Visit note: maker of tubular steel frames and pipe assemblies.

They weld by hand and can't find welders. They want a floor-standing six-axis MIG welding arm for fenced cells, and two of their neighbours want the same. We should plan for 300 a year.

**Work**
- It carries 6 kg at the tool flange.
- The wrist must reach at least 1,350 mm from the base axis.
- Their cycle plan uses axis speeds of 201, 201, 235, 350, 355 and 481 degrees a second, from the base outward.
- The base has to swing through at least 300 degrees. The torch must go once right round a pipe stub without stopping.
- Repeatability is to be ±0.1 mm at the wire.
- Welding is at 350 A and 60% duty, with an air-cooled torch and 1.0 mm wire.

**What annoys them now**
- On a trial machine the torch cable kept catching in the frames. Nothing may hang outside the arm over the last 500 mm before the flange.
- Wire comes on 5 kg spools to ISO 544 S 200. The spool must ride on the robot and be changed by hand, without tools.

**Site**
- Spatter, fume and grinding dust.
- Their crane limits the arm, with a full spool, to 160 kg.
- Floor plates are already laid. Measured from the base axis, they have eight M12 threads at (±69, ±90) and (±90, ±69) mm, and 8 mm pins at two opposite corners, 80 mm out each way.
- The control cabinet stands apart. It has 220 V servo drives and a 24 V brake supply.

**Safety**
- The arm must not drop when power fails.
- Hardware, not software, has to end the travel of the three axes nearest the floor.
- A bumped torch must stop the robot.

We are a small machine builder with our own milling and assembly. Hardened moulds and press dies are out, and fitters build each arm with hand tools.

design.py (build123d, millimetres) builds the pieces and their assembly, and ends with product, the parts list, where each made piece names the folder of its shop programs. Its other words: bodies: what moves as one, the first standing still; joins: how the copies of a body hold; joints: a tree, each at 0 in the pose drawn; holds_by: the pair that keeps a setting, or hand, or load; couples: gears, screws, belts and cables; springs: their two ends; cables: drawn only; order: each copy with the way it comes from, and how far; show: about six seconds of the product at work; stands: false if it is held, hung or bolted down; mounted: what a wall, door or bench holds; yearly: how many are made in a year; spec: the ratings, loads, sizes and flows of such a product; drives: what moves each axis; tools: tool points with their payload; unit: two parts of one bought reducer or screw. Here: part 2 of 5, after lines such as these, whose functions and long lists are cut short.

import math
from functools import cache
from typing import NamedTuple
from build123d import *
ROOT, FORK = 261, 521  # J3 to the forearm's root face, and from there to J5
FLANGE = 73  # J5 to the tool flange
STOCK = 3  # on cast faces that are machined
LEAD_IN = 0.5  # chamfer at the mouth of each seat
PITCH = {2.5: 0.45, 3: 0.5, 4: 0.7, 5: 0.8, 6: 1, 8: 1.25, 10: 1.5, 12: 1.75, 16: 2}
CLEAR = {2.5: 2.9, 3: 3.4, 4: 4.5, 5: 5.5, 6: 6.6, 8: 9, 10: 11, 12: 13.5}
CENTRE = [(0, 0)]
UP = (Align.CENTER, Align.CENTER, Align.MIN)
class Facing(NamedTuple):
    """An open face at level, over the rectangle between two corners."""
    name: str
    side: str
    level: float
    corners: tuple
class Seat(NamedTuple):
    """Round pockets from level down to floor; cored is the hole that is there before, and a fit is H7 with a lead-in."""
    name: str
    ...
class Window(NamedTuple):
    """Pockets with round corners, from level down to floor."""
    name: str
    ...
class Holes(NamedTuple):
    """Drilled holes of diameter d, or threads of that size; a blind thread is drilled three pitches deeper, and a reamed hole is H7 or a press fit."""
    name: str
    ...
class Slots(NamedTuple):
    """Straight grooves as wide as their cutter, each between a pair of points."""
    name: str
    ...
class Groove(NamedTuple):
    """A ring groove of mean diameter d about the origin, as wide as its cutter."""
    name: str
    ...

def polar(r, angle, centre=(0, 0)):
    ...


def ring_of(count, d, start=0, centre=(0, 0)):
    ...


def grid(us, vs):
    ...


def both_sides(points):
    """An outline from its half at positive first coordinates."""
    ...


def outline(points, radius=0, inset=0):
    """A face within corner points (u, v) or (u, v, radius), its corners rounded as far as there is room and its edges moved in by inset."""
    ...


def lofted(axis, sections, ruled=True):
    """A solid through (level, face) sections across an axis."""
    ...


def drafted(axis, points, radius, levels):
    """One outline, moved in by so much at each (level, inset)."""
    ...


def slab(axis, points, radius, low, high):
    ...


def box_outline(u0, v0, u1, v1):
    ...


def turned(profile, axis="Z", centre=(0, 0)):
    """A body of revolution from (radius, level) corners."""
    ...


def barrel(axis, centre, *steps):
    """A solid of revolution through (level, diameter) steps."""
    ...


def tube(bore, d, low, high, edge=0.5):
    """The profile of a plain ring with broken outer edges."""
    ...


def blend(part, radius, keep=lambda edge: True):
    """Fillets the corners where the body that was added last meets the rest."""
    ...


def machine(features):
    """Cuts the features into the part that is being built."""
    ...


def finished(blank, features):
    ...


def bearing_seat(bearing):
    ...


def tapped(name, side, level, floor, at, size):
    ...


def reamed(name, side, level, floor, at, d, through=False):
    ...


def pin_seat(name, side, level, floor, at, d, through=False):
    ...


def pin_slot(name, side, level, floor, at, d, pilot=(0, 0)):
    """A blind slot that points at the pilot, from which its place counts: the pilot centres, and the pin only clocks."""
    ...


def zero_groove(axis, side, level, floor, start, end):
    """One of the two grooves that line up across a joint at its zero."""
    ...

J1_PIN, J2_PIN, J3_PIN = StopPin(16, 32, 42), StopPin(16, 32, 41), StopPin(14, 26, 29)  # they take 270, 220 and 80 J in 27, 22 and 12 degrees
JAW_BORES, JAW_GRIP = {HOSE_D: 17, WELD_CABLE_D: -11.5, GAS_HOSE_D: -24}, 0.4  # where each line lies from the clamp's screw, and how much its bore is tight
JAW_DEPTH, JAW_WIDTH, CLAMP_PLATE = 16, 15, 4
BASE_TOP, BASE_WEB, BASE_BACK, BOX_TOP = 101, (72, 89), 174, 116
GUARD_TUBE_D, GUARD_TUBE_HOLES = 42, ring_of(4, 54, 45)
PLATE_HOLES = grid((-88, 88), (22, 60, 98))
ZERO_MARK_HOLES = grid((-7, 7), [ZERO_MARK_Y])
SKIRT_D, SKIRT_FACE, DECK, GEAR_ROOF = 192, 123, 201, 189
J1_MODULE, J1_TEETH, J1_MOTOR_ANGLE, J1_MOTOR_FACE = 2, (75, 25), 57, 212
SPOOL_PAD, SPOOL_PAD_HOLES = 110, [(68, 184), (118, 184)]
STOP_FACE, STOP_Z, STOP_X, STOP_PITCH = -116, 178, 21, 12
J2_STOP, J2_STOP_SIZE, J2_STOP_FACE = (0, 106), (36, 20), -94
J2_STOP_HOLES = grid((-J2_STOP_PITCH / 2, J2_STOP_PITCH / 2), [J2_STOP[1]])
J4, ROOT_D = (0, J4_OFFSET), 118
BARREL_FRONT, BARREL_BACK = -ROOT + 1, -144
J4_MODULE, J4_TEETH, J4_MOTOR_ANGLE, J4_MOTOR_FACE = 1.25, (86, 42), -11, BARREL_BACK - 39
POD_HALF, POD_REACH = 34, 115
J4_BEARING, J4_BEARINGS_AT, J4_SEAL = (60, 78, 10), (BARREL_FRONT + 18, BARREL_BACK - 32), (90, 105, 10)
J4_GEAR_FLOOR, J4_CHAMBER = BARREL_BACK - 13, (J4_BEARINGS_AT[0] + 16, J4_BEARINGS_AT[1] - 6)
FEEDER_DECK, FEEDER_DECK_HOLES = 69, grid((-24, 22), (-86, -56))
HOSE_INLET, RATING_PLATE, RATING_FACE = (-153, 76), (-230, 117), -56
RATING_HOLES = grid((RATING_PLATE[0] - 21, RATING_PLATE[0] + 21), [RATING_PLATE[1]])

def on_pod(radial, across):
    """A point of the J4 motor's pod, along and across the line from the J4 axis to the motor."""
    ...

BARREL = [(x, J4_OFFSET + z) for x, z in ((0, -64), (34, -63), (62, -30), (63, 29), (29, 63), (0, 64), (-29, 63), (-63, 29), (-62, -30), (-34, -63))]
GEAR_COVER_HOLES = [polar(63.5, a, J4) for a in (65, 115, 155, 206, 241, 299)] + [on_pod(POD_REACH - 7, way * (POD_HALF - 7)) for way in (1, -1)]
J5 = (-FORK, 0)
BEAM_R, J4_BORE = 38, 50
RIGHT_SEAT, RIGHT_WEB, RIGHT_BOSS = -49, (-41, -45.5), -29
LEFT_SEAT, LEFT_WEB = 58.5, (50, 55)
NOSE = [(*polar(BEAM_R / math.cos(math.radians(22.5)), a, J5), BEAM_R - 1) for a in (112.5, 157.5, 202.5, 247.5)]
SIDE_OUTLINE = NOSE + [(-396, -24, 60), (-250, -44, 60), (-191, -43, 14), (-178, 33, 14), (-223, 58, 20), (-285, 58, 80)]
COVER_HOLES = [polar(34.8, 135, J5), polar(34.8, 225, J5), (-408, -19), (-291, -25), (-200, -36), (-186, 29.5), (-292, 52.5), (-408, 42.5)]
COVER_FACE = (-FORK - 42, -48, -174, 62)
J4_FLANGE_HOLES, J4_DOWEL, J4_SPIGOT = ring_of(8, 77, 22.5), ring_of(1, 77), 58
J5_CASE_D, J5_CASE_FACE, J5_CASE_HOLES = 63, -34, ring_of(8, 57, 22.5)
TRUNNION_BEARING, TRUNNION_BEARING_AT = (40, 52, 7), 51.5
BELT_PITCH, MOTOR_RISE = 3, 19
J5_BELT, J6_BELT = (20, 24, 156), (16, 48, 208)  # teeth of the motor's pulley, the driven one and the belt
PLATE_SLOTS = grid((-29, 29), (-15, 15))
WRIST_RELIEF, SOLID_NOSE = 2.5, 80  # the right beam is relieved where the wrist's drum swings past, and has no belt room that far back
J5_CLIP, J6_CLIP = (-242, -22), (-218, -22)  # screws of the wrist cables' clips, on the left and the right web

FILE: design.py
def belt_centres(small, large, teeth):
    r1, r2, c = small * BELT_PITCH / math.tau, large * BELT_PITCH / math.tau, teeth * BELT_PITCH / 2
    for _ in range(8):
        a = math.asin((r2 - r1) / c)
        c = (teeth * BELT_PITCH - r1 * (math.pi - 2 * a) - r2 * (math.pi + 2 * a)) / (2 * math.cos(a))
    return c


J5_MOTOR, J6_MOTOR = [(-FORK + math.sqrt(belt_centres(*belt) ** 2 - MOTOR_RISE**2), MOTOR_RISE) for belt in (J5_BELT, J6_BELT)]
J5_PLATE_HOLES, J6_PLATE_HOLES = [[(m[0] + y, m[1] + z) for y, z in PLATE_SLOTS] for m in (J5_MOTOR, J6_MOTOR)]
FOREARM_CUTS = [
    Facing("root face", "+Y", 0, (-61, -61, 61, 61)),
    Seat("J4 spigot seat", "+Y", 0, -5, CENTRE, J4_SPIGOT, J4_BORE, fit=True),
    tapped("J4 flange screws", "+Y", 0, -12, J4_FLANGE_HOLES, 5),
    pin_seat("J4 dowel", "+Y", 0, -8, J4_DOWEL, 5),
    Facing("right cover face", "-X", RIGHT_SEAT, COVER_FACE),
    Seat("J5 case seat", "-X", RIGHT_SEAT, J5_CASE_FACE, [J5], J5_CASE_D, 44, fit=True),
    Seat("J5 output hole", "-X", J5_CASE_FACE, RIGHT_BOSS + 1, [J5], 51.5, 44),
    Holes("J5 case screws", "-X", J5_CASE_FACE, RIGHT_BOSS, [(y - FORK, z) for y, z in J5_CASE_HOLES], 3, tapped=True),
    Window("J5 plate face", "-X", RIGHT_SEAT, RIGHT_WEB[1], [J5_MOTOR], (78, 46), 5),
    Window("motor windows", "-X", RIGHT_WEB[1] - 3, RIGHT_WEB[0] + 1, [J5_MOTOR, J6_MOTOR], (47, 43), 5),
    Holes("J5 plate screws", "-X", RIGHT_WEB[1], RIGHT_WEB[0], J5_PLATE_HOLES, 3, tapped=True),
    Holes("J6 clip screw", "-X", RIGHT_SEAT, RIGHT_WEB[0], [J6_CLIP], 5, tapped=True),
    Holes("way to the J5 clip", "-X", RIGHT_SEAT, RIGHT_WEB[0], [J5_CLIP], 10.5),
    tapped("right cover screws", "-X", RIGHT_SEAT, RIGHT_SEAT + 7, COVER_HOLES, 3),
    Facing("left cover face", "+X", LEFT_SEAT, COVER_FACE),
    Seat("trunnion bearing seat", "+X", LEFT_SEAT, TRUNNION_BEARING_AT, [J5], bearing_seat(TRUNNION_BEARING), 44, fit=True),
    Seat("trunnion hole", "+X", TRUNNION_BEARING_AT, LEFT_WEB[0] - 1, [J5], 49, 44),
    Window("J6 plate face", "+X", LEFT_SEAT, LEFT_WEB[1], [J6_MOTOR], (78, 46), 5),
    Window("J6 motor window", "+X", LEFT_WEB[1], LEFT_WEB[0] - 1, [J6_MOTOR], (47, 43), 5),
    Holes("J6 plate screws", "+X", LEFT_WEB[1], LEFT_WEB[0], J6_PLATE_HOLES, 3, tapped=True),
    Holes("J5 clip screw", "+X", LEFT_SEAT, LEFT_WEB[0], [J5_CLIP], 5, tapped=True),
    Holes("way to the J6 clip", "+X", LEFT_SEAT, LEFT_WEB[0], [J6_CLIP], 10.5),
    tapped("left cover screws", "+X", LEFT_SEAT, LEFT_SEAT - 7, COVER_HOLES, 3),
    zero_groove("J4", "+Z", ROOT_D / 2 + 1, ROOT_D / 2 - 2, (0, 2), (0, -10)),
    zero_groove("J5", "+Z", BEAM_R + 3, BEAM_R - 2.5, (RIGHT_BOSS + 2, -FORK), (RIGHT_BOSS - 8, -FORK)),
]


def neck_section(right, left, low, high, belly, inset=0):
    return outline([(right, low + 1, belly), (0, low, 30), (left, low + 1, belly), (left, high - 1, 12), (0, high, 30), (right, high - 1, 12)], inset=inset)


NECK_ROWS = [(-8, -54, 54, -55, 33, 50), (-70, -51, 54, -51, 33, 43), (-140, -48, 54, -45, 32, 30), (-210, -45, 54, -41, 32, 16)]


@cache
def forearm_outside():
    with BuildPart() as forearm:
        add(turned([(0, STOCK), (ROOT_D / 2, STOCK), (ROOT_D / 2, -7, 3), (48, -14, 20), (28, -44), (0, -44)], "Y"))
        add(lofted("Y", [(y, neck_section(*row)) for y, *row in NECK_ROWS], ruled=False))
        add(drafted("X", SIDE_OUTLINE, 0, [(RIGHT_SEAT - STOCK, 0), (0, -1), (LEFT_SEAT + STOCK, 0)]))
        blend(forearm, 5)
    return forearm.part


@cache
def forearm_room():
    """The bore, the motor room and the gap between the beams, with the core's prints."""
    gap = [(-202, -36), (-191, 28), (-225, 52), (-285, 52), (-416, 41), (-412, 75), (-590, 75), (-590, -75), (-270, -75), (-253, -37)]
    with BuildPart() as room:
        add(barrel("Y", (0, 0), (-30, J4_BORE + 3), (35, J4_BORE + 3)))  # wider than the shaft's bore, which keeps the cables off the cast wall
        add(lofted("Y", [(y - 16 * (y > -20), neck_section(*row, 6.5)) for y, *row in NECK_ROWS], ruled=False))
        add(slab("X", gap, 5, RIGHT_WEB[0], LEFT_WEB[0]))
        for way in (1, -1):
            add(slab("X", [(J5[0] + y, way * z) for y, z in ((6, 6), (26, 6), (76, 56), (6, 56))], 0, RIGHT_WEB[0] - WRIST_RELIEF, RIGHT_BOSS))
        add(barrel("X", J5, (RIGHT_WEB[0] - WRIST_RELIEF - 1, 2 * BEAM_R - 1), (RIGHT_BOSS, 2 * BEAM_R - 2)), mode=Mode.SUBTRACT)
        add(barrel("X", J5, (RIGHT_SEAT - 25, 44), (LEFT_SEAT + 25, 44)))
    return room.part


def belt_room(web, seat):
    """The shallow room between a web and its cover."""
    way = math.copysign(1, seat)
    with BuildPart() as room:
        add(drafted("X", SIDE_OUTLINE, 0, [(web + 2 * way, 5.5), (seat + way * (STOCK + 1), 5)]))
        for p in COVER_HOLES[2:]:
            add(barrel("X", p, (web, 11), (seat + way * 5, 10)), mode=Mode.SUBTRACT)
        if way < 0:
            add(drafted("X", box_outline(J5[0], -60, J5[0] + SOLID_NOSE, 60), 0, [(web, 0), (seat - 5, 3)]), mode=Mode.SUBTRACT)
    return room.part


@cache
def forearm_casting():
    return forearm_outside() - forearm_room() - belt_room(RIGHT_WEB[1], RIGHT_SEAT) - belt_room(LEFT_WEB[1], LEFT_SEAT)


def make_forearm():
    return finished(forearm_casting(), FOREARM_CUTS)


# ---- Forearm covers: the seat lies on x = 0
COVER_HEIGHT, COVER_RIM, COVER_WALL, COVER_BEVEL, COVER_SCALLOP, COVER_STOCK = 17.5, 6, 3.2, 9, 7, 4


def cover_cuts(way):
    out, back = ("+X", "-X")[::way]
    return [Facing("seat", back, 0, COVER_FACE), Holes("screw holes", back, 0, way * COVER_HEIGHT, COVER_HOLES, CLEAR[3]), Seat("scallops for the screw heads", out, way * (COVER_HEIGHT + 1), way * COVER_SCALLOP, COVER_HOLES, 8)]


def cover_shell(way, *rows):
    """Through (x, inset) rows up to the crown. The left cover (1) has a deeper bevel along its belly than the right one (-1)."""
    crown = NOSE + ([(-400, -15, 60), (-312, -20, 60), (-184, -12, 14)] if way > 0 else SIDE_OUTLINE[4:7]) + SIDE_OUTLINE[7:]
    return lofted("X", [(way * x, outline(crown if (x, inset) == rows[-1] else SIDE_OUTLINE, 0, inset)) for x, inset in rows])


def cover_outside(way):
    return cover_shell(way, (-COVER_STOCK, -0.1), (COVER_RIM, 0.4), (COVER_HEIGHT, COVER_BEVEL))


def cover_room(way):
    """The hollow between the screws' bosses, with the core's print."""
    with BuildPart() as room:
        add(cover_shell(way, (-18, 3.6), (COVER_RIM - 2.5, 4.4), (COVER_HEIGHT - COVER_WALL, COVER_BEVEL + 2.5)))
        for p in COVER_HOLES:
            add(barrel("X", p, (-COVER_STOCK * way, 11), (way * COVER_HEIGHT, 13)), mode=Mode.SUBTRACT)
    return room.part


def make_left_cover():
    return finished(cover_outside(1) - cover_room(1), cover_cuts(1))


def make_right_cover():
    return finished(cover_outside(-1) - cover_room(-1), cover_cuts(-1))


# ---- Wrist body, about the wrist centre, with J6 along z
WRIST_D, WRIST_TOP, WRIST_SILL, WRIST_FLAT, J6_BORE = 80, -40, -28, -39, 50
RIGHT_CHEEK, LEFT_CHEEK, CHEEK_TOP = (-27, -15), (37, 49), 17
RIGHT_CHEEK_R, LEFT_CHEEK_R, TOWER_HALF, TOWER_SIDE = 36, 19.2, 12.7, 47.5  # a straight driver passes the left cheek and the gearbox; only that cheek comes near the fork, in its bored hole
J6_MODULE, J6_TEETH, J6_SHIFT = 0.8, (79, 12), 0.4
J6_PINION = (J6_MODULE * sum(J6_TEETH) / 2, 0)
J6_BEARING, PINION_BEARING, CROSS_BEARING = (60, 71, 5), (8, 19, 6), (6, 13, 5)
J6_BEARING_AT, J6_NIP = -58, 0.2  # the outer ring stands proud, so that the bearing ring clamps it at any tolerance
J6_BEARING_TOP, WRIST_FACE, J6_ROOF = J6_BEARING_AT + J6_BEARING[2], J6_BEARING_AT + J6_NIP, -43
J6_GEAR_TOP, J6_TOP_SEAL, J6_FLANGE_SEAL = J6_ROOF - 0.3, (52.5, 57, 1.45), (62, 70, 4)  # a face lip seal on the gear and a shaft seal on the flange close the gear room
PINION_BEARINGS_AT, CROSS_BEARINGS_AT, MITRE_ROOM = (-22, -41), (19.5, J6_PINION[0] + 16), 22.5
SLEEVE_SCREW, J6_GREASE = (J6_PINION[0], (sum(PINION_BEARINGS_AT) + PINION_BEARING[2]) / 2), (0, -47)
J6_GREASE_R, J6_GREASE_SIDES = 38.2, {"+Y": 1, "-X": -1}  # filler and outlet
J5_OUTPUT_HOLES, J5_DOWEL, J5_PILOT, J5_HEADS = ring_of(16, 45, -45)[:13], ring_of(1, 45, 270), 36, RIGHT_CHEEK[1] - 3.2  # the dowel stands behind the gearbox
TRUNNION_HOLES, RING_HOLES = grid((-13.5, 13.5), (-8, 8)), ring_of(8, 75.5, 22.5)
J5_INDEX, J5_INDEX_FACE, INDEX_HOLES = (-21, 0), -34, grid([0], (-4, 4))
J5_INDEX_HOLES = [(J5_INDEX[0] + x, z) for x, z in INDEX_HOLES]
WRIST_CUTS = [
    Facing("ring face", "-Z", WRIST_FACE, (-42, -42, 50, 42)),
    Seat("J6 bearing seat", "-Z", WRIST_FACE, J6_BEARING_TOP, CENTRE, J6_BEARING[1], fit=True),
    Seat("room for the clamp ring", "-Z", J6_BEARING_TOP, -51.5, CENTRE, 67.5),
    Seat("J6 gear room", "-Z", -51.5, J6_ROOF, CENTRE, 66),
    Seat("cable way", "-Z", J6_ROOF, WRIST_SILL + 1, CENTRE, J6_BORE),
    Groove("top seal groove", "-Z", J6_ROOF, J6_GEAR_TOP + J6_TOP_SEAL[2], J6_TOP_SEAL[0] + 2.5, 2.5),
    tapped("bearing ring screws", "-Z", WRIST_FACE, WRIST_FACE + 8, RING_HOLES, 2.5),
    Facing("gearbox top", "+Z", CHEEK_TOP, (12, -16, 54, 16)),
    Seat("mitre gear room", "+Z", CHEEK_TOP, -16, [J6_PINION], MITRE_ROOM, fit=True),
    Seat("pinion bearing seat", "+Z", -16, PINION_BEARINGS_AT[1], [J6_PINION], PINION_BEARING[1], fit=True),
    Seat("pinion room", "+Z", PINION_BEARINGS_AT[1], -51.7, [J6_PINION], 13),
    Facing("trunnion face", "+X", LEFT_CHEEK[1], (-26, -26, 26, 26)),
    Seat("trunnion seat", "+X", LEFT_CHEEK[1], J6_PINION[0] + 3, CENTRE, 24, fit=True),
    Seat("way for the cross bearing", "+X", CROSS_BEARINGS_AT[0] + 9, CROSS_BEARINGS_AT[0] + CROSS_BEARING[2], CENTRE, 15),
    Seat("cross bearing seat", "+X", CROSS_BEARINGS_AT[0] + CROSS_BEARING[2], CROSS_BEARINGS_AT[0], CENTRE, bearing_seat(CROSS_BEARING), fit=True),
    Seat("room for the inner ring", "+X", CROSS_BEARINGS_AT[0], CROSS_BEARINGS_AT[0] - 0.7, CENTRE, 10.5),
    Seat("J5 output counterbores", "+X", RIGHT_CHEEK[1], J5_HEADS, J5_OUTPUT_HOLES, 6),
    tapped("trunnion screws", "+X", LEFT_CHEEK[1], LEFT_CHEEK[1] - 7, TRUNNION_HOLES, 3),
    Window("J5 output face", "-X", RIGHT_CHEEK[0] - 3, RIGHT_CHEEK[0], [(0, 0)], (84, 78), 8),
    Seat("J5 pilot seat", "-X", RIGHT_CHEEK[0], RIGHT_CHEEK[1] + 1, CENTRE, J5_PILOT, fit=True),
    Holes("J5 output screws", "-X", RIGHT_CHEEK[0], J5_HEADS, J5_OUTPUT_HOLES, CLEAR[3]),
    pin_slot("J5 dowel slot", "-X", RIGHT_CHEEK[0], RIGHT_CHEEK[0] + 6.5, J5_DOWEL, 3),
    Window("front flat", "-Y", WRIST_FLAT - 2, WRIST_FLAT, [(0, -50)], (26, 24), 3.5),
    Window("recess in the sill", "-Y", -33.5, -31.5, [(-3, -35)], (28, 6), 2.1),
    Window("J5 index face", "-Y", -RIGHT_CHEEK_R - 1, J5_INDEX_FACE, [J5_INDEX], (22, 20), 3.5),
    tapped("J5 index screws", "-Y", J5_INDEX_FACE, J5_INDEX_FACE + 5, J5_INDEX_HOLES, 3),
    Holes("sleeve screw", "+Y", TOWER_HALF, 9, [SLEEVE_SCREW], 4, tapped=True),
    *[Seat("J6 grease plug face", side, way * WRIST_D / 2, way * J6_GREASE_R, [J6_GREASE], 6.5) for side, way in J6_GREASE_SIDES.items()],
    *[Holes("J6 grease plug", side, way * J6_GREASE_R, way * 32, [J6_GREASE], 3, tapped=True) for side, way in J6_GREASE_SIDES.items()],
]


def cheek(r, foot, low):
    top = [(*polar(r / math.cos(math.radians(22.5)), a), r - 1) for a in (22.5, 67.5)]
    return both_sides([(foot, low, 0), *top])


@cache
def wrist_casting():
    with BuildPart() as wrist:
        add(turned([(0, WRIST_FACE - 1), (WRIST_D / 2, WRIST_FACE - 1), (WRIST_D / 2, WRIST_TOP, 3), (0, WRIST_TOP)]))
        add(slab("X", cheek(RIGHT_CHEEK_R, 28, -46), 0, RIGHT_CHEEK[0] - 1, RIGHT_CHEEK[1]))
        tower = barrel("Z", J6_PINION, (WRIST_FACE - 1, 29), (CHEEK_TOP + 1, 29))
        add(tower & slab("Z", box_outline(0, -TOWER_HALF, TOWER_SIDE, TOWER_HALF), 0, WRIST_FACE - 1, CHEEK_TOP + 1))
        add(barrel("X", (0, 0), (LEFT_CHEEK[0], 2 * LEFT_CHEEK_R), (LEFT_CHEEK[1] + 1, 2 * LEFT_CHEEK_R)))
        add(barrel("X", (0, 0), (CROSS_BEARINGS_AT[0] - 3, 17), (27, 19)))
        sill = [(RIGHT_CHEEK[1] - 3, -32.5, 0), (17, -32.5), (33, -10), (33, 10), (17, 32.5), (RIGHT_CHEEK[1] - 3, 32.5, 0)]
        add(slab("Z", sill, 6, WRIST_TOP - 2, WRIST_SILL))
        for way in (1, -1):  # rims from the right cheek down to the sill
            rim = [(RIGHT_CHEEK[1] - 1, WRIST_SILL - 1), (0, WRIST_SILL - 1), (0, WRIST_SILL), (-9, WRIST_SILL, 6), (-9, 12, 3), (RIGHT_CHEEK[1] - 1, 12)]
            add(slab("Y", rim, 0, *sorted((way * 27, way * 32.5))))
    return wrist.part


def make_wrist():
    return finished(wrist_casting(), WRIST_CUTS)


# ---- Gears and turned pieces. Profiles are (radius, z), with z as on the link that carries them
BACKLASH, FINE_BACKLASH = 0.06, 0.02  # of the module, off each gear's teeth; the fine one is for the J6 gears, which are paired by measuring
KEY_PLAY = 0.05  # hub keyways are D10
FLAT, MITRE_FRONT, MITRE_SCREW = 0.5, 7, 13.3  # the depth of a flat under a set screw; a mitre gear's front and its screws, from its apex
MOTOR_PLATE, PULLEY_FACE = 3, 10.3
PULLEY_SCREWS = 1 + PULLEY_FACE / 2
J4_SEAT_D = J4_BEARING[0] + 0.02  # ground to m5
TRUNNION_D = TRUNNION_BEARING[0] - 0.015  # ground to g5: it floats in its bearing, and the reducer alone locates the wrist
J4_SLIDE_D, J6_SEAT_D = J4_BEARING[0] - 0.015, J6_BEARING[0] - 0.015  # ground to g5, for rings that slide on and are clamped
SHIM = 0.5  # nominal; chosen at assembly for the J4 bearings' preload and the mitre gears' mesh


class Teeth(NamedTuple):
    module: float
    count: int
    low: float
    high: float
    shift: float = 0
    backlash: float = BACKLASH


class Keyway(NamedTuple):
    width: float
    reach: float
    low: float
    high: float


def rim(teeth):
    """The blank's outside over the teeth, from its low side up."""
    r, edge = teeth.module * (teeth.count / 2 + 1 + teeth.shift), 0.4 * teeth.module
    return [(r - edge, teeth.low), (r, teeth.low + edge), (r, teeth.high - edge), (r - edge, teeth.high)]


def tooth_half_angle(module, count, r, shift, backlash):
    involute, base = lambda a: math.tan(a) - a, module * count / 2 * math.cos(math.radians(20))
    thickness = math.pi / 2 + 2 * shift * math.tan(math.radians(20)) - backlash
    return math.degrees(thickness / count + involute(math.radians(20)) - involute(math.acos(min(base / r, 1))))


def tooth_gap(teeth):
    """The gap between two involute teeth, about +x."""
    module, count, _, _, shift, backlash = teeth
    middle = module * (count / 2 + shift)
    root, tip, foot = middle - 1.25 * module, middle + 1.1 * module, max(module * count / 2 * math.cos(math.radians(20)), middle - 0.95 * module)
    flank = [polar(r, 180 / count - tooth_half_angle(module, count, r, shift, backlash)) for r in (foot, middle, tip)]
    bottom = (root, max(flank[0][1] - 0.22 * module, 0.1 * module))
    with BuildSketch() as gap:
        with BuildLine():
            Polyline((root, 0), bottom, flank[0])
            ThreePointArc(*flank)
            Line(flank[2], (flank[2][0] + module, 0))
            mirror(about=Plane.XZ)
        make_face()
    return gap.face()


def gear(profile, teeth, keyway=None, features=()):
    with BuildPart() as wheel:
        add(turned(profile))
        if keyway:
            add(slab("Z", box_outline(0, -keyway.width / 2, keyway.reach, keyway.width / 2), 0, keyway.low, keyway.high), mode=Mode.SUBTRACT)
        machine(features)
        with BuildSketch(Plane.XY.offset(teeth.low)) as gaps:
            with PolarLocations(0, teeth.count, 180 / teeth.count):
                add(tooth_gap(teeth))
        extrude(gaps.sketch, amount=teeth.high - teeth.low, mode=Mode.SUBTRACT)
    return wheel.part


def flats(d, *levels):
    """Two flats at right angles, for the set screws of a hub at each level."""
    return [Window("flats", side, d / 2 + FLAT, d / 2 - FLAT, [(0, z) for z in levels], (d + 3, 5), 2.1) for side in ("+X", "+Y")]


def meshed(turn, teeth, towards):
    """How far the second gear is turned, if the first is turned by turn and the second lies at the angle towards."""
    return towards + 180 + 180 / teeth[1] - (turn - towards) * teeth[0] / teeth[1]


CENTRE_TEETH, J1_PINION_TEETH = Teeth(J1_MODULE, J1_TEETH[0], 171, 185), Teeth(J1_MODULE, J1_TEETH[1], 170, 186)
SLEEVE_D, SLEEVE_BORE, SLEEVE_TOP, SLEEVE_HOLES = 64, 44, 174, ring_of(8, 54)
CENTRE_GEAR = [(SLEEVE_BORE / 2, SLEEVE_TOP), (SLEEVE_D / 2, SLEEVE_TOP), (SLEEVE_D / 2, CENTRE_TEETH.low), *rim(CENTRE_TEETH), (SLEEVE_BORE / 2, CENTRE_TEETH.high)]
CENTRE_GEAR_CUTS = [Seat("counterbores", "+Z", CENTRE_TEETH.high, 180.5, SLEEVE_HOLES, 8), Holes("screw holes", "+Z", 180.5, SLEEVE_TOP, SLEEVE_HOLES, CLEAR[4])]
J1_PINION = [(9.5, 170), *rim(J1_PINION_TEETH), (17, 186), (17, 205.5), (16.5, 206), (9.5, 206)]
J1_PINION_KEYWAY, J1_SET_SCREW = Keyway(6 + KEY_PLAY, 12.3, 170, 206), 196
J1_PINION_CUTS = [Holes("set screw", "+X", 17, 9, [(0, J1_SET_SCREW)], 5, tapped=True)]
# The J4 wheel is split. Four springs turn its thin half against the other with 11 N m, more than the rated load's moment, so both flanks bear and the mesh has no play.
# The halves are wound up by one tooth, and a pin through the setting holes keeps them so until they are in mesh.
J4_SPLIT = J4_GEAR_FLOOR + 4.5
J4_GEAR_TEETH, J4_SPLIT_TEETH = Teeth(J4_MODULE, J4_TEETH[0], J4_SPLIT, J4_GEAR_FLOOR + 12), Teeth(J4_MODULE, J4_TEETH[0], J4_GEAR_FLOOR + 1, J4_SPLIT)
J4_PINION_TEETH = Teeth(J4_MODULE, J4_TEETH[1], J4_GEAR_FLOOR + 0.5, J4_GEAR_FLOOR + 12.3)
SPLIT_BORE, SPLIT_CIRCLIP = 70, (67, 2.5, 2.65)  # DIN 471: the groove's diameter, the ring's thickness, the groove's width
SPLIT_SEAT_D, SPLIT_GROOVE = SPLIT_BORE - 0.04, (J4_SPLIT_TEETH.low + 0.1 - SPLIT_CIRCLIP[2], J4_SPLIT_TEETH.low + 0.1)
GEAR_SPRING_WIRE, GEAR_SPRING_D, GEAR_SPRING_COILS, GEAR_SPRING_FREE, GEAR_SPRING_FITTED = 1, 5, 8, 16.2, 13  # 64 N
GEAR_SPRING_R, GEAR_SPRING_ANGLES, J4_NOSE_BORE = 44, (0, 90, 180, 270), 63


def split_cuts(teeth, way):
    """The setting hole and half of each spring's pocket, in the thin half (1) or the thick one (-1). Each half bears on one end of the spring."""
    side, back = {1: ("+Z", teeth.low), -1: ("-Z", teeth.high)}[way]
    at = [polar(way * (GEAR_SPRING_FREE - GEAR_SPRING_FITTED) / 2, a + 90, polar(GEAR_SPRING_R, a)) for a in GEAR_SPRING_ANGLES]
    pockets = [Window("spring pockets", side, J4_SPLIT, J4_SPLIT - way * (GEAR_SPRING_D / 2 + 0.1), at[k::2], (GEAR_SPRING_D + 2.2, GEAR_SPRING_FREE), 1.1, 90 * k) for k in (0, 1)]
    return [*pockets, Holes("setting hole", side, J4_SPLIT, back, [polar(GEAR_SPRING_R, 45)], 3)]


J4_HUB, J4_END, J4_GEAR_WEB, J4_GEAR_NOSE = J4_BEARINGS_AT[1] + J4_BEARING[2] + SHIM, BARREL_BACK - 16, BARREL_BACK - 8, BARREL_BACK + 8
J4_GEAR_BORE, J4_GEAR_HOLES, J4_GEAR_DOWEL, J4_REAR_SEAL = 46, ring_of(12, 55, 15), ring_of(1, 55), (70, 85, 7)

J4_GEAR = [(J4_GEAR_BORE / 2, J4_END), (30, J4_END), (30, J4_HUB), (33, J4_HUB), (33, J4_HUB + 1), (SPLIT_BORE / 2 - LEAD_IN, J4_HUB + 1), (SPLIT_SEAT_D / 2, J4_HUB + 2),
           *[(d / 2, SPLIT_GROOVE[k]) for d, k in ((SPLIT_SEAT_D, 0), (SPLIT_CIRCLIP[0], 0), (SPLIT_CIRCLIP[0], 1), (SPLIT_SEAT_D, 1))], (SPLIT_SEAT_D / 2, J4_SPLIT), *rim(J4_GEAR_TEETH),
           (J4_REAR_SEAL[0] / 2, J4_GEAR_TEETH.high), (J4_REAR_SEAL[0] / 2, J4_GEAR_NOSE - 1.5), (34.2, J4_GEAR_NOSE), (J4_NOSE_BORE / 2, J4_GEAR_NOSE), (J4_NOSE_BORE / 2, J4_GEAR_WEB), (J4_GEAR_BORE / 2 + 1, J4_GEAR_WEB), (J4_GEAR_BORE / 2, J4_GEAR_WEB - 1)]
J4_GEAR_CUTS = [Holes("screw holes", "-Z", J4_END, J4_GEAR_WEB, J4_GEAR_HOLES, CLEAR[3]), reamed("dowel", "-Z", J4_END, J4_GEAR_WEB, J4_GEAR_DOWEL, 3, through=True), *split_cuts(J4_GEAR_TEETH, -1)]
J4_SPLIT_GEAR, J4_SPLIT_CUTS = [(SPLIT_BORE / 2, J4_SPLIT_TEETH.low), *rim(J4_SPLIT_TEETH), (SPLIT_BORE / 2 + LEAD_IN, J4_SPLIT), (SPLIT_BORE / 2, J4_SPLIT - LEAD_IN)], split_cuts(J4_SPLIT_TEETH, 1)
J4_GUIDE_R, J4_GUIDE_END = 21, J4_END - J4_GEAR_NOSE  # a bell mouth in the gear's nose, whose sleeve lines the gear's bore
J4_CABLE_GUIDE = [(r, J4_GEAR_NOSE + z) for r, z in ((J4_GUIDE_R, J4_GUIDE_END + 2), (J4_GUIDE_R + 0.8, J4_GUIDE_END), (J4_GEAR_BORE / 2 - 0.2, J4_GUIDE_END), (J4_GEAR_BORE / 2 - 0.2, -12), (31, -12),
                                                   (J4_NOSE_BORE / 2 + 0.045, -11), (J4_NOSE_BORE / 2 + 0.045, 0), (34, 0), (34, 2), (33, 3), (28, 3), (24.5, 2), (22, -0.5), (J4_GUIDE_R, -4))]
J4_PINION_BORE, J4_PINION_HOLES, J4_PINION_DOWEL, J4_PINION_HEADS = 16, ring_of(6, 32), ring_of(1, 32, 30), J4_PINION_TEETH.high - 4.5
J4_PINION = [(J4_PINION_BORE / 2, J4_PINION_TEETH.low), *rim(J4_PINION_TEETH), (J4_PINION_BORE / 2, J4_PINION_TEETH.high)]
J4_PINION_CUTS = [Seat("counterbores", "+Z", J4_PINION_TEETH.high, J4_PINION_HEADS, J4_PINION_HOLES, 8), Holes("screw holes", "+Z", J4_PINION_HEADS, J4_PINION_TEETH.low, J4_PINION_HOLES, CLEAR[4]),
                  pin_slot("dowel slot", "-Z", J4_PINION_TEETH.low, J4_PINION_TEETH.low + 6.5, J4_PINION_DOWEL, 4)]
J6_GEAR_TEETH = Teeth(J6_MODULE, J6_TEETH[0], -51, J6_GEAR_TOP, -J6_SHIFT, FINE_BACKLASH)
J6_PINION_TEETH = Teeth(J6_MODULE, J6_TEETH[1], -50.5, PINION_BEARINGS_AT[1], J6_SHIFT, FINE_BACKLASH)
# The J6 gear and the tool flange both centre in the bearing's inner ring, with 0.2 between them. Twelve screws (0.6 N m, 14 kN in all) clamp the ring, and a dowel clocks them.
J6_SPIGOT_TOP, J6_HEADS, J6_GEAR_HOLES, J6_DOWEL = J6_BEARING_AT + 1.8, -FLANGE + 4.8, ring_of(12, 55, 15), ring_of(1, 55)
J6_STEM_END = J6_SPIGOT_TOP + J6_NIP
J6_GEAR = [(J6_BORE / 2, J6_STEM_END), (29.7, J6_STEM_END), (J6_SEAT_D / 2, J6_STEM_END + 0.3), (J6_SEAT_D / 2, J6_GEAR_TEETH.low), *rim(J6_GEAR_TEETH), (J6_BORE / 2, J6_GEAR_TOP)]
J6_GEAR_CUTS = [tapped("flange screws", "-Z", J6_STEM_END, J6_STEM_END + 4.5, J6_GEAR_HOLES, 2.5), reamed("dowel", "-Z", J6_STEM_END, J6_STEM_END + 4.2, J6_DOWEL, 2.5)]
J6_CLAMP_RING = box_outline((J6_BEARING[0] + 0.1) / 2, J6_BEARING_TOP, 63.5 / 2, J6_GEAR_TEETH.low)
PINION_SHAFT = [(0, J6_PINION_TEETH.low), *rim(J6_PINION_TEETH), (4, J6_PINION_TEETH.high), (4, -16.5), (3.7, -16.2), (3, -16.2), (3, -7.8), (2.7, -7.5), (0, -7.5)]
PINION_SHAFT_SEATS = [(8, -41, -16.2), (6, -16.2, -7.5)]  # diameter, from, to
PINION_SHAFT_CUTS = flats(6, -MITRE_SCREW)

GUARD_BORE, GUARD_TOP, GUARD_R = 39, DECK + 10, GUARD_TUBE_D / 2 - 0.02
GUARD_TUBE = [(22.5, 68), (31.5, 68), (32, 68.5), (32, BASE_WEB[0]), (GUARD_R, BASE_WEB[0]), (GUARD_R, GUARD_TOP - 1.5), (GUARD_R - LEAD_IN, GUARD_TOP), (GUARD_BORE / 2, GUARD_TOP), (GUARD_BORE / 2, 72), (19.9, 70), (21, 68.5)]  # its foot is flared for the cables
J1_CABLE_GUIDE = [(r, GUARD_TOP + z) for r, z in ((GUARD_R + LEAD_IN, -6), (26, -6), (26, 5), (25, 6), (23, 6), (20.8, 5.2), (19.4, 3.5), (19, 1.5), (19, 0), (GUARD_R - 0.045, 0), (GUARD_R - 0.045, -5.5))]  # a bell mouth on the tube's top
GUARD_TUBE_CUTS = [Holes("screw holes", "-Z", GUARD_TUBE[1][1], BASE_WEB[0], GUARD_TUBE_HOLES, CLEAR[5])]
J4_FLANGE_BACK, J4_SEAT_END = 12 - ROOT, J4_BEARINGS_AT[0] + J4_BEARING[2]
J4_SHAFT = [(J4_BORE / 2, -ROOT - 1), (J4_BORE / 2 + 1.5, -ROOT - 4.5), (28.5, -ROOT - 4.5), (J4_SPIGOT / 2 - 0.02, -ROOT - 4), (J4_SPIGOT / 2 - 0.02, -ROOT), (45, -ROOT), (45, J4_FLANGE_BACK - 1.5), (44.2, J4_FLANGE_BACK), (32.5, J4_FLANGE_BACK), (32.5, J4_BEARINGS_AT[0]), (J4_SEAT_D / 2, J4_BEARINGS_AT[0]),
            (J4_SEAT_D / 2, J4_SEAT_END), (J4_SLIDE_D / 2, J4_SEAT_END + 1), (J4_SLIDE_D / 2, J4_END - 0.5), (29.6, J4_END), (J4_BORE / 2, J4_END)]
J4_SHAFT_CUTS = [Holes("flange screws", "-Z", -ROOT, J4_FLANGE_BACK, J4_FLANGE_HOLES, CLEAR[5]), reamed("flange dowel", "-Z", -ROOT, J4_FLANGE_BACK, J4_DOWEL, 5, through=True),
                 tapped("gear screws", "+Z", J4_END, J4_END - 10, J4_GEAR_HOLES, 3), pin_seat("gear dowel", "+Z", J4_END, J4_END - 6, J4_GEAR_DOWEL, 3)]
TRUNNION_END, TRUNNION_HEADS, TRUNNION_FLOOR = 58.5, 55, CROSS_BEARINGS_AT[1] + CROSS_BEARING[2]
TRUNNION = [(9.5, 47), (11.7, 47), (11.98, 47.3), (11.98, LEFT_CHEEK[1]), (TRUNNION_D / 2, LEFT_CHEEK[1]), (TRUNNION_D / 2, TRUNNION_END - 0.5), (19.5, TRUNNION_END), (5.25, TRUNNION_END),
            (5.25, TRUNNION_FLOOR), (bearing_seat(CROSS_BEARING) / 2, TRUNNION_FLOOR), (bearing_seat(CROSS_BEARING) / 2, CROSS_BEARINGS_AT[1]), (9.5, CROSS_BEARINGS_AT[1])]
TRUNNION_CUTS = [Seat("counterbores", "+Z", TRUNNION_END, TRUNNION_HEADS, TRUNNION_HOLES, 6), Holes("screw holes", "+Z", TRUNNION_HEADS, LEFT_CHEEK[1], TRUNNION_HOLES, CLEAR[3])]
CROSS_SHAFT = [(0, 19.5), (2.7, 19.5), (3, 19.8), (3, 24.5), (4, 24.5), (4, J6_PINION[0] + MITRE_FRONT), (3, J6_PINION[0] + MITRE_FRONT), (3, 70.7), (2.7, 71), (0, 71)]
CROSS_SHAFT_CUTS = flats(6, J6_PINION[0] + MITRE_SCREW, LEFT_WEB[1] + MOTOR_PLATE + 1 + PULLEY_SCREWS)
BEARING_SPACER = tube(8.1, 11, PINION_BEARINGS_AT[1] + PINION_BEARING[2], PINION_BEARINGS_AT[0], 0.4)
BEARING_SLEEVE = tube(16, PINION_BEARING[1] - 0.05, PINION_BEARINGS_AT[1] + PINION_BEARING[2], PINION_BEARINGS_AT[0], 0.3)  # between the outer rings, which slide into their seat; a set screw holds it
GEARBOX_CAP = [(r, CHEEK_TOP + z) for r, z in ((0, -4.5), (10.9, -4.5), (MITRE_ROOM / 2 + 0.02, -3.5), (MITRE_ROOM / 2 + 0.02, 0), (12.5, 0), (12.5, 1), (11.7, 2), (0, 2))]
TOOL_HOLES, TOOL_DOWEL = ring_of(6, 59, 30), ring_of(1, 59, 180)
RING_FACE, RING_LIP, J6_INDEX = -63.5, J6_BEARING_AT - 1, [(37.5, 0)]
TOOL_FLANGE = [(J6_BORE / 2 + LEAD_IN, -FLANGE), (33, -FLANGE), (33.5, -FLANGE + 0.5), (33.5, RING_FACE), (J6_FLANGE_SEAL[0] / 2, RING_FACE), (J6_FLANGE_SEAL[0] / 2, J6_BEARING_AT - 0.7), (30.8, J6_BEARING_AT),
               (J6_SEAT_D / 2, J6_BEARING_AT), (J6_SEAT_D / 2, J6_SPIGOT_TOP - 0.3), (29.7, J6_SPIGOT_TOP), (J6_BORE / 2, J6_SPIGOT_TOP), (J6_BORE / 2, LEAD_IN - FLANGE)]
TOOL_FLANGE_CUTS = [tapped("tool screws", "-Z", -FLANGE, -FLANGE + 6.2, TOOL_HOLES, 4), reamed("tool dowel", "-Z", -FLANGE, -FLANGE + 5, TOOL_DOWEL, 4), zero_groove("J6", "-Z", -FLANGE, -FLANGE + 6, (36, 0), (33.5, 0)),
                    Slots("room for the screw heads", "-Z", -FLANGE, J6_HEADS, list(zip(ring_of(12, J6_BORE - 8, 15), J6_GEAR_HOLES)), 6),
                    Holes("gear screws", "+Z", J6_SPIGOT_TOP, J6_HEADS, J6_GEAR_HOLES, CLEAR[2.5]), pin_seat("gear dowel", "+Z", J6_SPIGOT_TOP, J6_SPIGOT_TOP - 6, J6_DOWEL, 2.5)]
BEARING_RING = [*tube(J6_FLANGE_SEAL[1] + 0.6, WRIST_D, RING_FACE, J6_BEARING_AT, 0.3)[:-1], (33.7, J6_BEARING_AT), (33.7, RING_LIP), (J6_FLANGE_SEAL[1] / 2, RING_LIP), (J6_FLANGE_SEAL[1] / 2, RING_FACE + LEAD_IN)]
BEARING_RING_CUTS = [Holes("screw holes", "-Z", RING_FACE, J6_BEARING_AT, RING_HOLES, CLEAR[2.5]), pin_seat("J6 index pin", "-Z", RING_FACE, J6_BEARING_AT, J6_INDEX, 2.5, through=True)]
FEEDER_SOLE_HEIGHT, INSULATOR, BUSH_HOLE, BUSH_FLANGE, WASHER = 5, 10, 9, 6, 1.6
BUSH_END = 0.5 - FEEDER_SOLE_HEIGHT - INSULATOR
INSULATING_BUSH = [(CLEAR[6] / 2, BUSH_END), (4.4, BUSH_END), (4.4, 0), (9, 0), (9, BUSH_FLANGE), (CLEAR[6] / 2, BUSH_FLANGE)]  # 9 of creepage or more between the live feeder and its screw


def make_centre_gear():
    return gear(CENTRE_GEAR, CENTRE_TEETH, features=CENTRE_GEAR_CUTS)


def make_j1_pinion():
    return gear(J1_PINION, J1_PINION_TEETH, J1_PINION_KEYWAY, J1_PINION_CUTS)


def make_j4_gear():
    return gear(J4_GEAR, J4_GEAR_TEETH, features=J4_GEAR_CUTS)


def make_j4_split_gear():
    return gear(J4_SPLIT_GEAR, J4_SPLIT_TEETH, features=J4_SPLIT_CUTS)


def make_j4_gear_spring():
    return turned(box_outline(GEAR_SPRING_D / 2 - GEAR_SPRING_WIRE, 0, GEAR_SPRING_D / 2, GEAR_SPRING_FITTED))


def make_j4_pinion():
    return gear(J4_PINION, J4_PINION_TEETH, features=J4_PINION_CUTS)


def make_j6_gear():
    return gear(J6_GEAR, J6_GEAR_TEETH, features=J6_GEAR_CUTS)


def make_pinion_shaft():
    return gear(PINION_SHAFT, J6_PINION_TEETH, features=PINION_SHAFT_CUTS)


def make_guard_tube():
    return finished(turned(GUARD_TUBE), GUARD_TUBE_CUTS)


def make_j1_cable_guide():
    return turned(J1_CABLE_GUIDE)


def make_j4_cable_guide():
    return turned(J4_CABLE_GUIDE)


def stop_pin_profile(pin):
    """The mouth of its seat is z = 0; beyond it, the pin is eased off the fit."""
    return tube(0, pin.d, -pin.seated, 4, 1)[:4] + tube(0, pin.d - 0.2, 4, pin.free, 1)[2:]


def make_j1_stop_pin():
    return turned(stop_pin_profile(J1_PIN))


def make_j2_stop_pin():
    return turned(stop_pin_profile(J2_PIN))


def make_j3_stop_pin():
    return turned(stop_pin_profile(J3_PIN))


def make_j4_shaft():
    return finished(turned(J4_SHAFT), J4_SHAFT_CUTS)


def make_trunnion():
    return finished(turned(TRUNNION), TRUNNION_CUTS)


def make_cross_shaft():
    return finished(turned(CROSS_SHAFT), CROSS_SHAFT_CUTS)


def make_bearing_spacer():
    return turned(BEARING_SPACER)


def make_bearing_sleeve():
    return turned(BEARING_SLEEVE)


def make_j6_clamp_ring():
    return turned(J6_CLAMP_RING)


def make_gearbox_cap():
    return turned(GEARBOX_CAP)


def make_tool_flange():
    return finished(turned(TOOL_FLANGE), TOOL_FLANGE_CUTS)


def make_bearing_ring():
    return finished(turned(BEARING_RING), BEARING_RING_CUTS)


def make_insulating_bush():
    return turned(INSULATING_BUSH)


# ---- Plates, flat on z = 0
def plate(points, radius, thickness, holes=(), windows=()):
    """holes: (diameter, points); windows: (width, height, corner radius, points)."""
    with BuildPart() as part:
        with BuildSketch():
            add(outline(points, radius))
            for d, at in holes:
                with Locations(*at):
                    Circle(d / 2, mode=Mode.SUBTRACT)
            for w, h, r, at in windows:
                with Locations(*at):
                    RectangleRounded(w, h, r, mode=Mode.SUBTRACT)
        extrude(amount=thickness)
    return part.part


PANEL = 3  # the connector plate and its openings
POWER_SOCKET, SIGNAL_SOCKET, WELD_SOCKET, GAS_SOCKET, EARTH_STUD, BOARD_AT = (-23, 39), (-58, 84), (58, 80), (50, 42), (70, 26), (-2, 84)
PANEL_FITTINGS = {"Signal socket": (SIGNAL_SOCKET, 20, 27, 34), "Welding socket": (WELD_SOCKET, 24, 32, 14), "Gas fitting": (GAS_SOCKET, 14, 19, 20)}  # place, thread, flange, length
PANEL_NUTS = {20: (24, 3), 24: (30, 4), 14: (17, 2.5), 12: (14, 2)}  # across flats and height, by thread
POWER_FLANGE_HOLES = grid((-51.5, 51.5), (-16, 16))  # heavy-duty connector, size 16B
POWER_SOCKET_HOLES = [(POWER_SOCKET[0] + x, POWER_SOCKET[1] + z) for x, z in POWER_FLANGE_HOLES]
BOARD_SIZE, BOARD_HOLES, BOARD_STANDOFF = (62, 30), grid((-27, 27), (-11, 11)), 20
STANDOFF_HOLES = [(BOARD_AT[0] + x, BOARD_AT[1] + z) for x, z in BOARD_HOLES]
BATTERY_HOLES = grid((BOARD_AT[0] - 14, BOARD_AT[0] + 14), [BOARD_AT[1]])
SMALL_MOTOR_HOLES = ring_of(4, 46, 45)
FEEDER_BRACKET, FEEDER_HOLES = 8, [(-36, -29), (-36, 95), (22, -29)]
FEEDER_SOLE = [(-44, -37), (30, -37), (30, -14), (-30, 103), (-44, 103)]
STOP_PLATE, ZERO_MARK, RATING_SHEET = 6, 4, 1.5
STOP_PLATE_HOLES, MARK_HOLES = grid((-STOP_PITCH / 2, STOP_PITCH / 2), [0]), [(x, 0) for x, _ in ZERO_MARK_HOLES]
INDEX_SHEET, GEAR_COVER, J4_OUTLET = 2, 8, polar(50, 290, J4)
GEAR_COVER_OUTLINE = BARREL[:2] + [(*on_pod(59.5, -POD_HALF), 8), (*on_pod(POD_REACH, -POD_HALF), 7), (*on_pod(POD_REACH, POD_HALF), 7), (*on_pod(57.5, POD_HALF), 3)] + BARREL[3:]
GEAR_COVER_CUTS = [Seat("seal seat", "+Z", GEAR_COVER, GEAR_COVER - J4_REAR_SEAL[2], [J4], J4_REAR_SEAL[1], fit=True), Seat("way for the gear's nose", "+Z", GEAR_COVER - J4_REAR_SEAL[2], -0.5, [J4], J4_REAR_SEAL[0] + 6),
                   Holes("screw holes", "+Z", GEAR_COVER, 0, GEAR_COVER_HOLES, CLEAR[4]), Holes("J4 grease outlet", "+Z", GEAR_COVER, 0, [J4_OUTLET], 6, tapped=True)]
J2_STOP_BLOCK, J2_STOP_HEADS, J2_STOP_CORNER, J2_STOP_OUTLINE = 29, 18.5, 2, box_outline(*[way * size / 2 for way in (-1, 1) for size in J2_STOP_SIZE])
J2_BLOCK_HOLES = [(y, 0) for y, _ in J2_STOP_HOLES]
J2_STOP_CUTS = [Seat("counterbores", "+Z", J2_STOP_BLOCK, J2_STOP_HEADS, J2_BLOCK_HOLES, 14), Holes("screw holes", "+Z", J2_STOP_HEADS, 0, J2_BLOCK_HOLES, CLEAR[8])]
JAW_OUTLINE = [(0, -31, 0), (JAW_DEPTH - 8, -31), (JAW_DEPTH, -23), (JAW_DEPTH, 25), (JAW_DEPTH - 8, 33), (0, 33, 0)]
JAW_CUTS = [Holes("screw hole", "+X", JAW_DEPTH, 0, [(0, JAW_WIDTH / 2)], CLEAR[5])]


def make_connector_plate():
    holes = [(CLEAR[5], [*PLATE_HOLES, EARTH_STUD]), (CLEAR[4], POWER_SOCKET_HOLES), (CLEAR[3], STANDOFF_HOLES + BATTERY_HOLES), *[(d + 0.4, [place]) for place, d, _, _ in PANEL_FITTINGS.values()]]
    return plate(box_outline(-94, 14, 94, 106), 6, PANEL, holes, [(86, 35, 3, [POWER_SOCKET])])


def make_motor_plate():
    return plate(box_outline(-36, -21, 36, 21), 4, MOTOR_PLATE, [(30.2, CENTRE), (CLEAR[3], SMALL_MOTOR_HOLES)], [(8, CLEAR[3], 1.6, PLATE_SLOTS)])


def make_feeder_bracket():
    return plate([(-44, -40), (-33, -54), (-33, -108), (31, -108), (31, 4), (-28, 104), (-44, 104)], 6, FEEDER_BRACKET, [(CLEAR[6], FEEDER_DECK_HOLES), (6, FEEDER_HOLES)])


def make_feeder_insulator():
    return plate(FEEDER_SOLE, 5, INSULATOR, [(BUSH_HOLE, FEEDER_HOLES)])


def make_j1_stop():
    return plate(box_outline(-12.5, -7, 12.5, 7), 3, STOP_PLATE, [(CLEAR[5], STOP_PLATE_HOLES)])


def make_zero_mark():
    """It is set at calibration, with a flat gauge in its notch and in the groove of the turret's lug."""
    return plate(both_sides([(2.5, -3, 0), (2.5, -5.5, 0), (11, -4), (11, 4)]), 2, ZERO_MARK, [(CLEAR[3], MARK_HOLES)])


def make_j5_index():
    """Its notch meets the groove on the right beam when the wrist is straight."""
    return plate([(-7, -8), (5, -8), (5, 8), (-7, 8), (-7, 1.5, 0), (-4, 1.5, 0), (-4, -1.5, 0), (-7, -1.5, 0)], 1, INDEX_SHEET, [(CLEAR[3], INDEX_HOLES)])


def make_j4_shim():
    with BuildPart() as shim:
        Cylinder(33, SHIM, align=UP)
        Hole(J4_BEARING[0] / 2 + 0.15)
    return shim.part


def make_rating_plate():
    return plate([(-26, 14), (-26, -10), (2, -10), (2, -14), (26, -14), (26, 14)], 1, RATING_SHEET, [(CLEAR[3], [(y - RATING_PLATE[0], 0) for y, _ in RATING_HOLES])])


def make_gear_cover():
    return finished(plate(GEAR_COVER_OUTLINE, 12, GEAR_COVER), GEAR_COVER_CUTS)


def make_j2_stop():
    return finished(plate(J2_STOP_OUTLINE, J2_STOP_CORNER, J2_STOP_BLOCK), J2_STOP_CUTS)


def jaw_blank():
    return plate(JAW_OUTLINE, 3, JAW_WIDTH, [(d - JAW_GRIP, [(0, y)]) for d, y in JAW_BORES.items()])


def make_clamp_jaw():
    """Two of these close on the harness hose, the welding cable and the gas hose."""
    return finished(jaw_blank(), JAW_CUTS)


def make_clamp_plate():
    return plate(box_outline(-22, -JAW_WIDTH / 2, 22, JAW_WIDTH / 2), 2, CLAMP_PLATE, [(5, CENTRE)])


def make_battery_board():
    return plate(box_outline(-BOARD_SIZE[0] / 2, -BOARD_SIZE[1] / 2, BOARD_SIZE[0] / 2, BOARD_SIZE[1] / 2), 0, 1.6, [(3.2, BOARD_HOLES)])


# ---- Spool holder. Its turned pieces have z along the robot's x, from the bracket's outer face.
SPOOL, SPOOL_AT = (114, 253), 27
SPOOL_D, SPOOL_WIDTH, SPOOL_BORE = 200, 55, 50.5
SPOOL_CORE, DRIVE_HOLE, DRIVE_PIN = 104, 10, ring_of(1, 89, 30)  # the drive pin's hole is ISO 544's too
BRACKET_X, BRACKET, BRACKET_BEND, BRACKET_TOP, BRACKET_REACH = 127, 4, 5, 389, 72
BRACKET_OUTLINE = [(160, BRACKET_TOP - BRACKET - BRACKET_BEND, 0), (142, 320, 40), (70, 285, 25), (52, 169, 12), (140, 169, 12), (168, 255, 60), (242, 355, 30), (242, BRACKET_TOP - BRACKET - BRACKET_BEND, 0)]
SPINDLE_HOLES, CONDUIT, GUIDE_HOLES, GUIDE_PLATE, COUPLING = ring_of(3, 28, 90), (176, 221), [(152, 216), (190, 200)], 4, 12
GUARD_D, GUARD_DEPTH, GUARD_WALL, GUARD_SIDE, GUARD_ROUND = 252, 86, 2, 1.4, 12
GUARD_NOTCH, GUARD_SILL = (10, 100), GUARD_ROUND + 4  # the wall is open between these angles, where the wire leaves
# The spool is clamped on a hub and turns with it, cap and all. Inside the hub, a lock nut sets a spring that presses the hub on a felt pad, through a washer that can't turn
PAD_SEAT, BRAKE_PAD, HUB_BACK, HUB_SHOULDER, JOURNAL_END, SPINDLE_END = 17.2, 3, 20, 48, 54, 79
JOURNAL_D, JOURNAL_FLAT, BRAKE_WASHER, NUT_WASHER = 20, 8, 2, 2.5
SPRING_WIRE, SPRING_D, SPRING_COILS, SPRING_FREE, SPRING_FITTED = 2, 26, 3, 30, 15  # 50 N, for 0.45 N m of drag: 5 to 9 N on the wire
SPRING_AT, SPOOL_END = HUB_SHOULDER + BRAKE_WASHER, SPOOL_AT + SPOOL_WIDTH
SPINDLE_THREAD_SIZE, SPINDLE_THREAD = (10, PITCH[10]), (JOURNAL_END + 3, SPINDLE_END)
CAP_THREAD_SIZE, CAP_THREAD, HUB_THREAD = (36, 2), (SPOOL_END - 13.15, SPOOL_END - 3.15), (SPOOL_END - 17, SPOOL_END - 1)
SPINDLE = [(0, 0), (21.4, 0), (21.9, 0.5), (21.9, GUARD_WALL), (30, GUARD_WALL), (30, PAD_SEAT), (JOURNAL_D / 2 - 0.07, PAD_SEAT), (JOURNAL_D / 2 - 0.07, JOURNAL_END - 0.5), (9.4, JOURNAL_END),
           (3.9, JOURNAL_END), (3.9, SPINDLE_THREAD[0]), (5, SPINDLE_THREAD[0]), (5, SPINDLE_END - 1), (4, SPINDLE_END), (0, SPINDLE_END)]
SPINDLE_CUTS = [tapped("bracket screws", "-Z", 0, 11.5, SPINDLE_HOLES, 6), Window("flat", "+X", JOURNAL_D / 2, JOURNAL_FLAT, [(0, JOURNAL_END - 2)], (20, 10), 3.1)]
SPOOL_HUB = [(JOURNAL_D / 2 + LEAD_IN, HUB_BACK), (51.5, HUB_BACK), (52, HUB_BACK + 0.5), (52, SPOOL_AT), (25, SPOOL_AT), (25, HUB_THREAD[1] - 2), (24, HUB_THREAD[1]),
             (18, HUB_THREAD[1]), (18, HUB_THREAD[0]), (17, HUB_THREAD[0]), (17, HUB_SHOULDER), (JOURNAL_D / 2, HUB_SHOULDER), (JOURNAL_D / 2, HUB_BACK + LEAD_IN)]
SPOOL_HUB_CUTS = [Holes("drive pin", "-Z", HUB_BACK, SPOOL_AT, DRIVE_PIN, 7.9)]  # 0.1 tight
CAP_RIM = SPOOL_END + 6
SPOOL_CAP = [(12, CAP_THREAD[0]), (16.8, CAP_THREAD[0]), (18, CAP_THREAD[0] + 1.2), (18, CAP_THREAD[1]), (16.6, CAP_THREAD[1]),
             *[(r, SPOOL_END + z) for r, z in ((16.6, 0), (29.5, 0), (30, 0.5), (30, 6), (21, 6), (21, 8), (19, 10), (12, 10), (12, 8), (4, 8), (4, 0), (12, 0))]]
SPOOL_CAP_CUTS = [Slots("finger flutes", "+Z", CAP_RIM, SPOOL_END - 0.5, list(zip(ring_of(6, 74), ring_of(6, 65))), 12)]
BRACKET_SPACER = tube(CLEAR[8], 22, 0, BRACKET_X - SPOOL_PAD)
GUARD_HOLES = [(y - SPOOL[0], z - SPOOL[1]) for y, z in SPOOL_PAD_HOLES]
GUARD_CUTS = [Seat("spindle hole", "+Z", GUARD_WALL + 1, -0.3, CENTRE, 44), Seat("room for screw heads", "+Z", GUARD_WALL + 1, -0.3, GUARD_HOLES, 15)]
BRACKET_HOLES = [(CLEAR[8], SPOOL_PAD_HOLES), (CLEAR[6], [(SPOOL[0] + y, SPOOL[1] + z) for y, z in SPINDLE_HOLES])]
GUIDE_CUTS = [Holes(name, "+Y", BRACKET_TOP, BRACKET_TOP - BRACKET, [(y, x - BRACKET_X) for x, y in at], d) for name, at, d in (("guide screws", GUIDE_HOLES, CLEAR[4]), ("conduit", [CONDUIT], 32))]  # 8 of air round the coupling's live nut


def bent_bracket(points, holes, reach, cuts):
    """Flat on z = 0; the edge between its first and last corner is bent up to reach."""
    (left, start, _), (right, _, _) = points[0], points[-1]
    with BuildPart() as bracket:
        add(plate(points, 0, BRACKET, holes))
        with BuildSketch(Plane.YZ.offset(left)) as bend:
            with Locations((start, BRACKET + BRACKET_BEND)):
                Circle(BRACKET + BRACKET_BEND)
                Circle(BRACKET_BEND, mode=Mode.SUBTRACT)
                Rectangle(20, 20, align=(Align.MIN, Align.MAX), mode=Mode.INTERSECT)
            add(outline(box_outline(start + BRACKET_BEND, BRACKET + BRACKET_BEND, start + BRACKET_BEND + BRACKET, reach)))
        extrude(bend.sketch, amount=right - left, dir=(1, 0, 0))
        machine(cuts)
    return bracket.part


def make_spool_bracket():
    """The robot's y and z are its x and y; the arm's end is bent over the spool."""
    return bent_bracket(BRACKET_OUTLINE, BRACKET_HOLES, BRACKET_REACH, GUIDE_CUTS)


def make_conduit_guide():
    return plate(box_outline(143, 192, 216, 242), 4, GUIDE_PLATE, [(CLEAR[4], GUIDE_HOLES), (COUPLING + 0.3, [CONDUIT])])


def guard_shell(floor, side):
    r = GUARD_D / 2 - side
    return turned([(0, floor), (r - 4.5, floor, GUARD_ROUND - floor), (r, GUARD_DEPTH), (0, GUARD_DEPTH)])


def make_spool_guard():
    with BuildPart() as guard:
        add(guard_shell(0, 0))
        add(guard_shell(GUARD_WALL, GUARD_SIDE), mode=Mode.SUBTRACT)
        add(slab("Z", [(0, 0), *[polar(GUARD_D, a) for a in GUARD_NOTCH]], 0, GUARD_SILL, GUARD_DEPTH), mode=Mode.SUBTRACT)
        machine(GUARD_CUTS)
    return guard.part


def make_spindle():
    return finished(turned(SPINDLE), SPINDLE_CUTS)


def make_spool_cap():
    return finished(turned(SPOOL_CAP), SPOOL_CAP_CUTS)


def make_spool_hub():
    return finished(turned(SPOOL_HUB), SPOOL_HUB_CUTS)


def make_brake_washer():
    with BuildPart() as washer:
        with BuildSketch() as hole:
            Circle(JOURNAL_D / 2 + 0.15)
            with Locations((JOURNAL_FLAT + 0.2, 0)):
                Rectangle(JOURNAL_D, JOURNAL_D, align=(Align.MIN, Align.CENTER), mode=Mode.SUBTRACT)
        Cylinder(16, BRAKE_WASHER, align=UP)
        extrude(hole.sketch, amount=BRAKE_WASHER, mode=Mode.SUBTRACT)
    return washer.part


def make_brake_spring():
    return turned(box_outline(SPRING_D / 2 - SPRING_WIRE, 0, SPRING_D / 2, SPRING_FITTED))


def make_bracket_spacer():
    return turned(BRACKET_SPACER)

def make_brake_pad():
    with BuildPart() as pad:
        Cylinder(30, BRAKE_PAD, align=UP)
        Hole(JOURNAL_D / 2 + 0.2)
    return pad.part
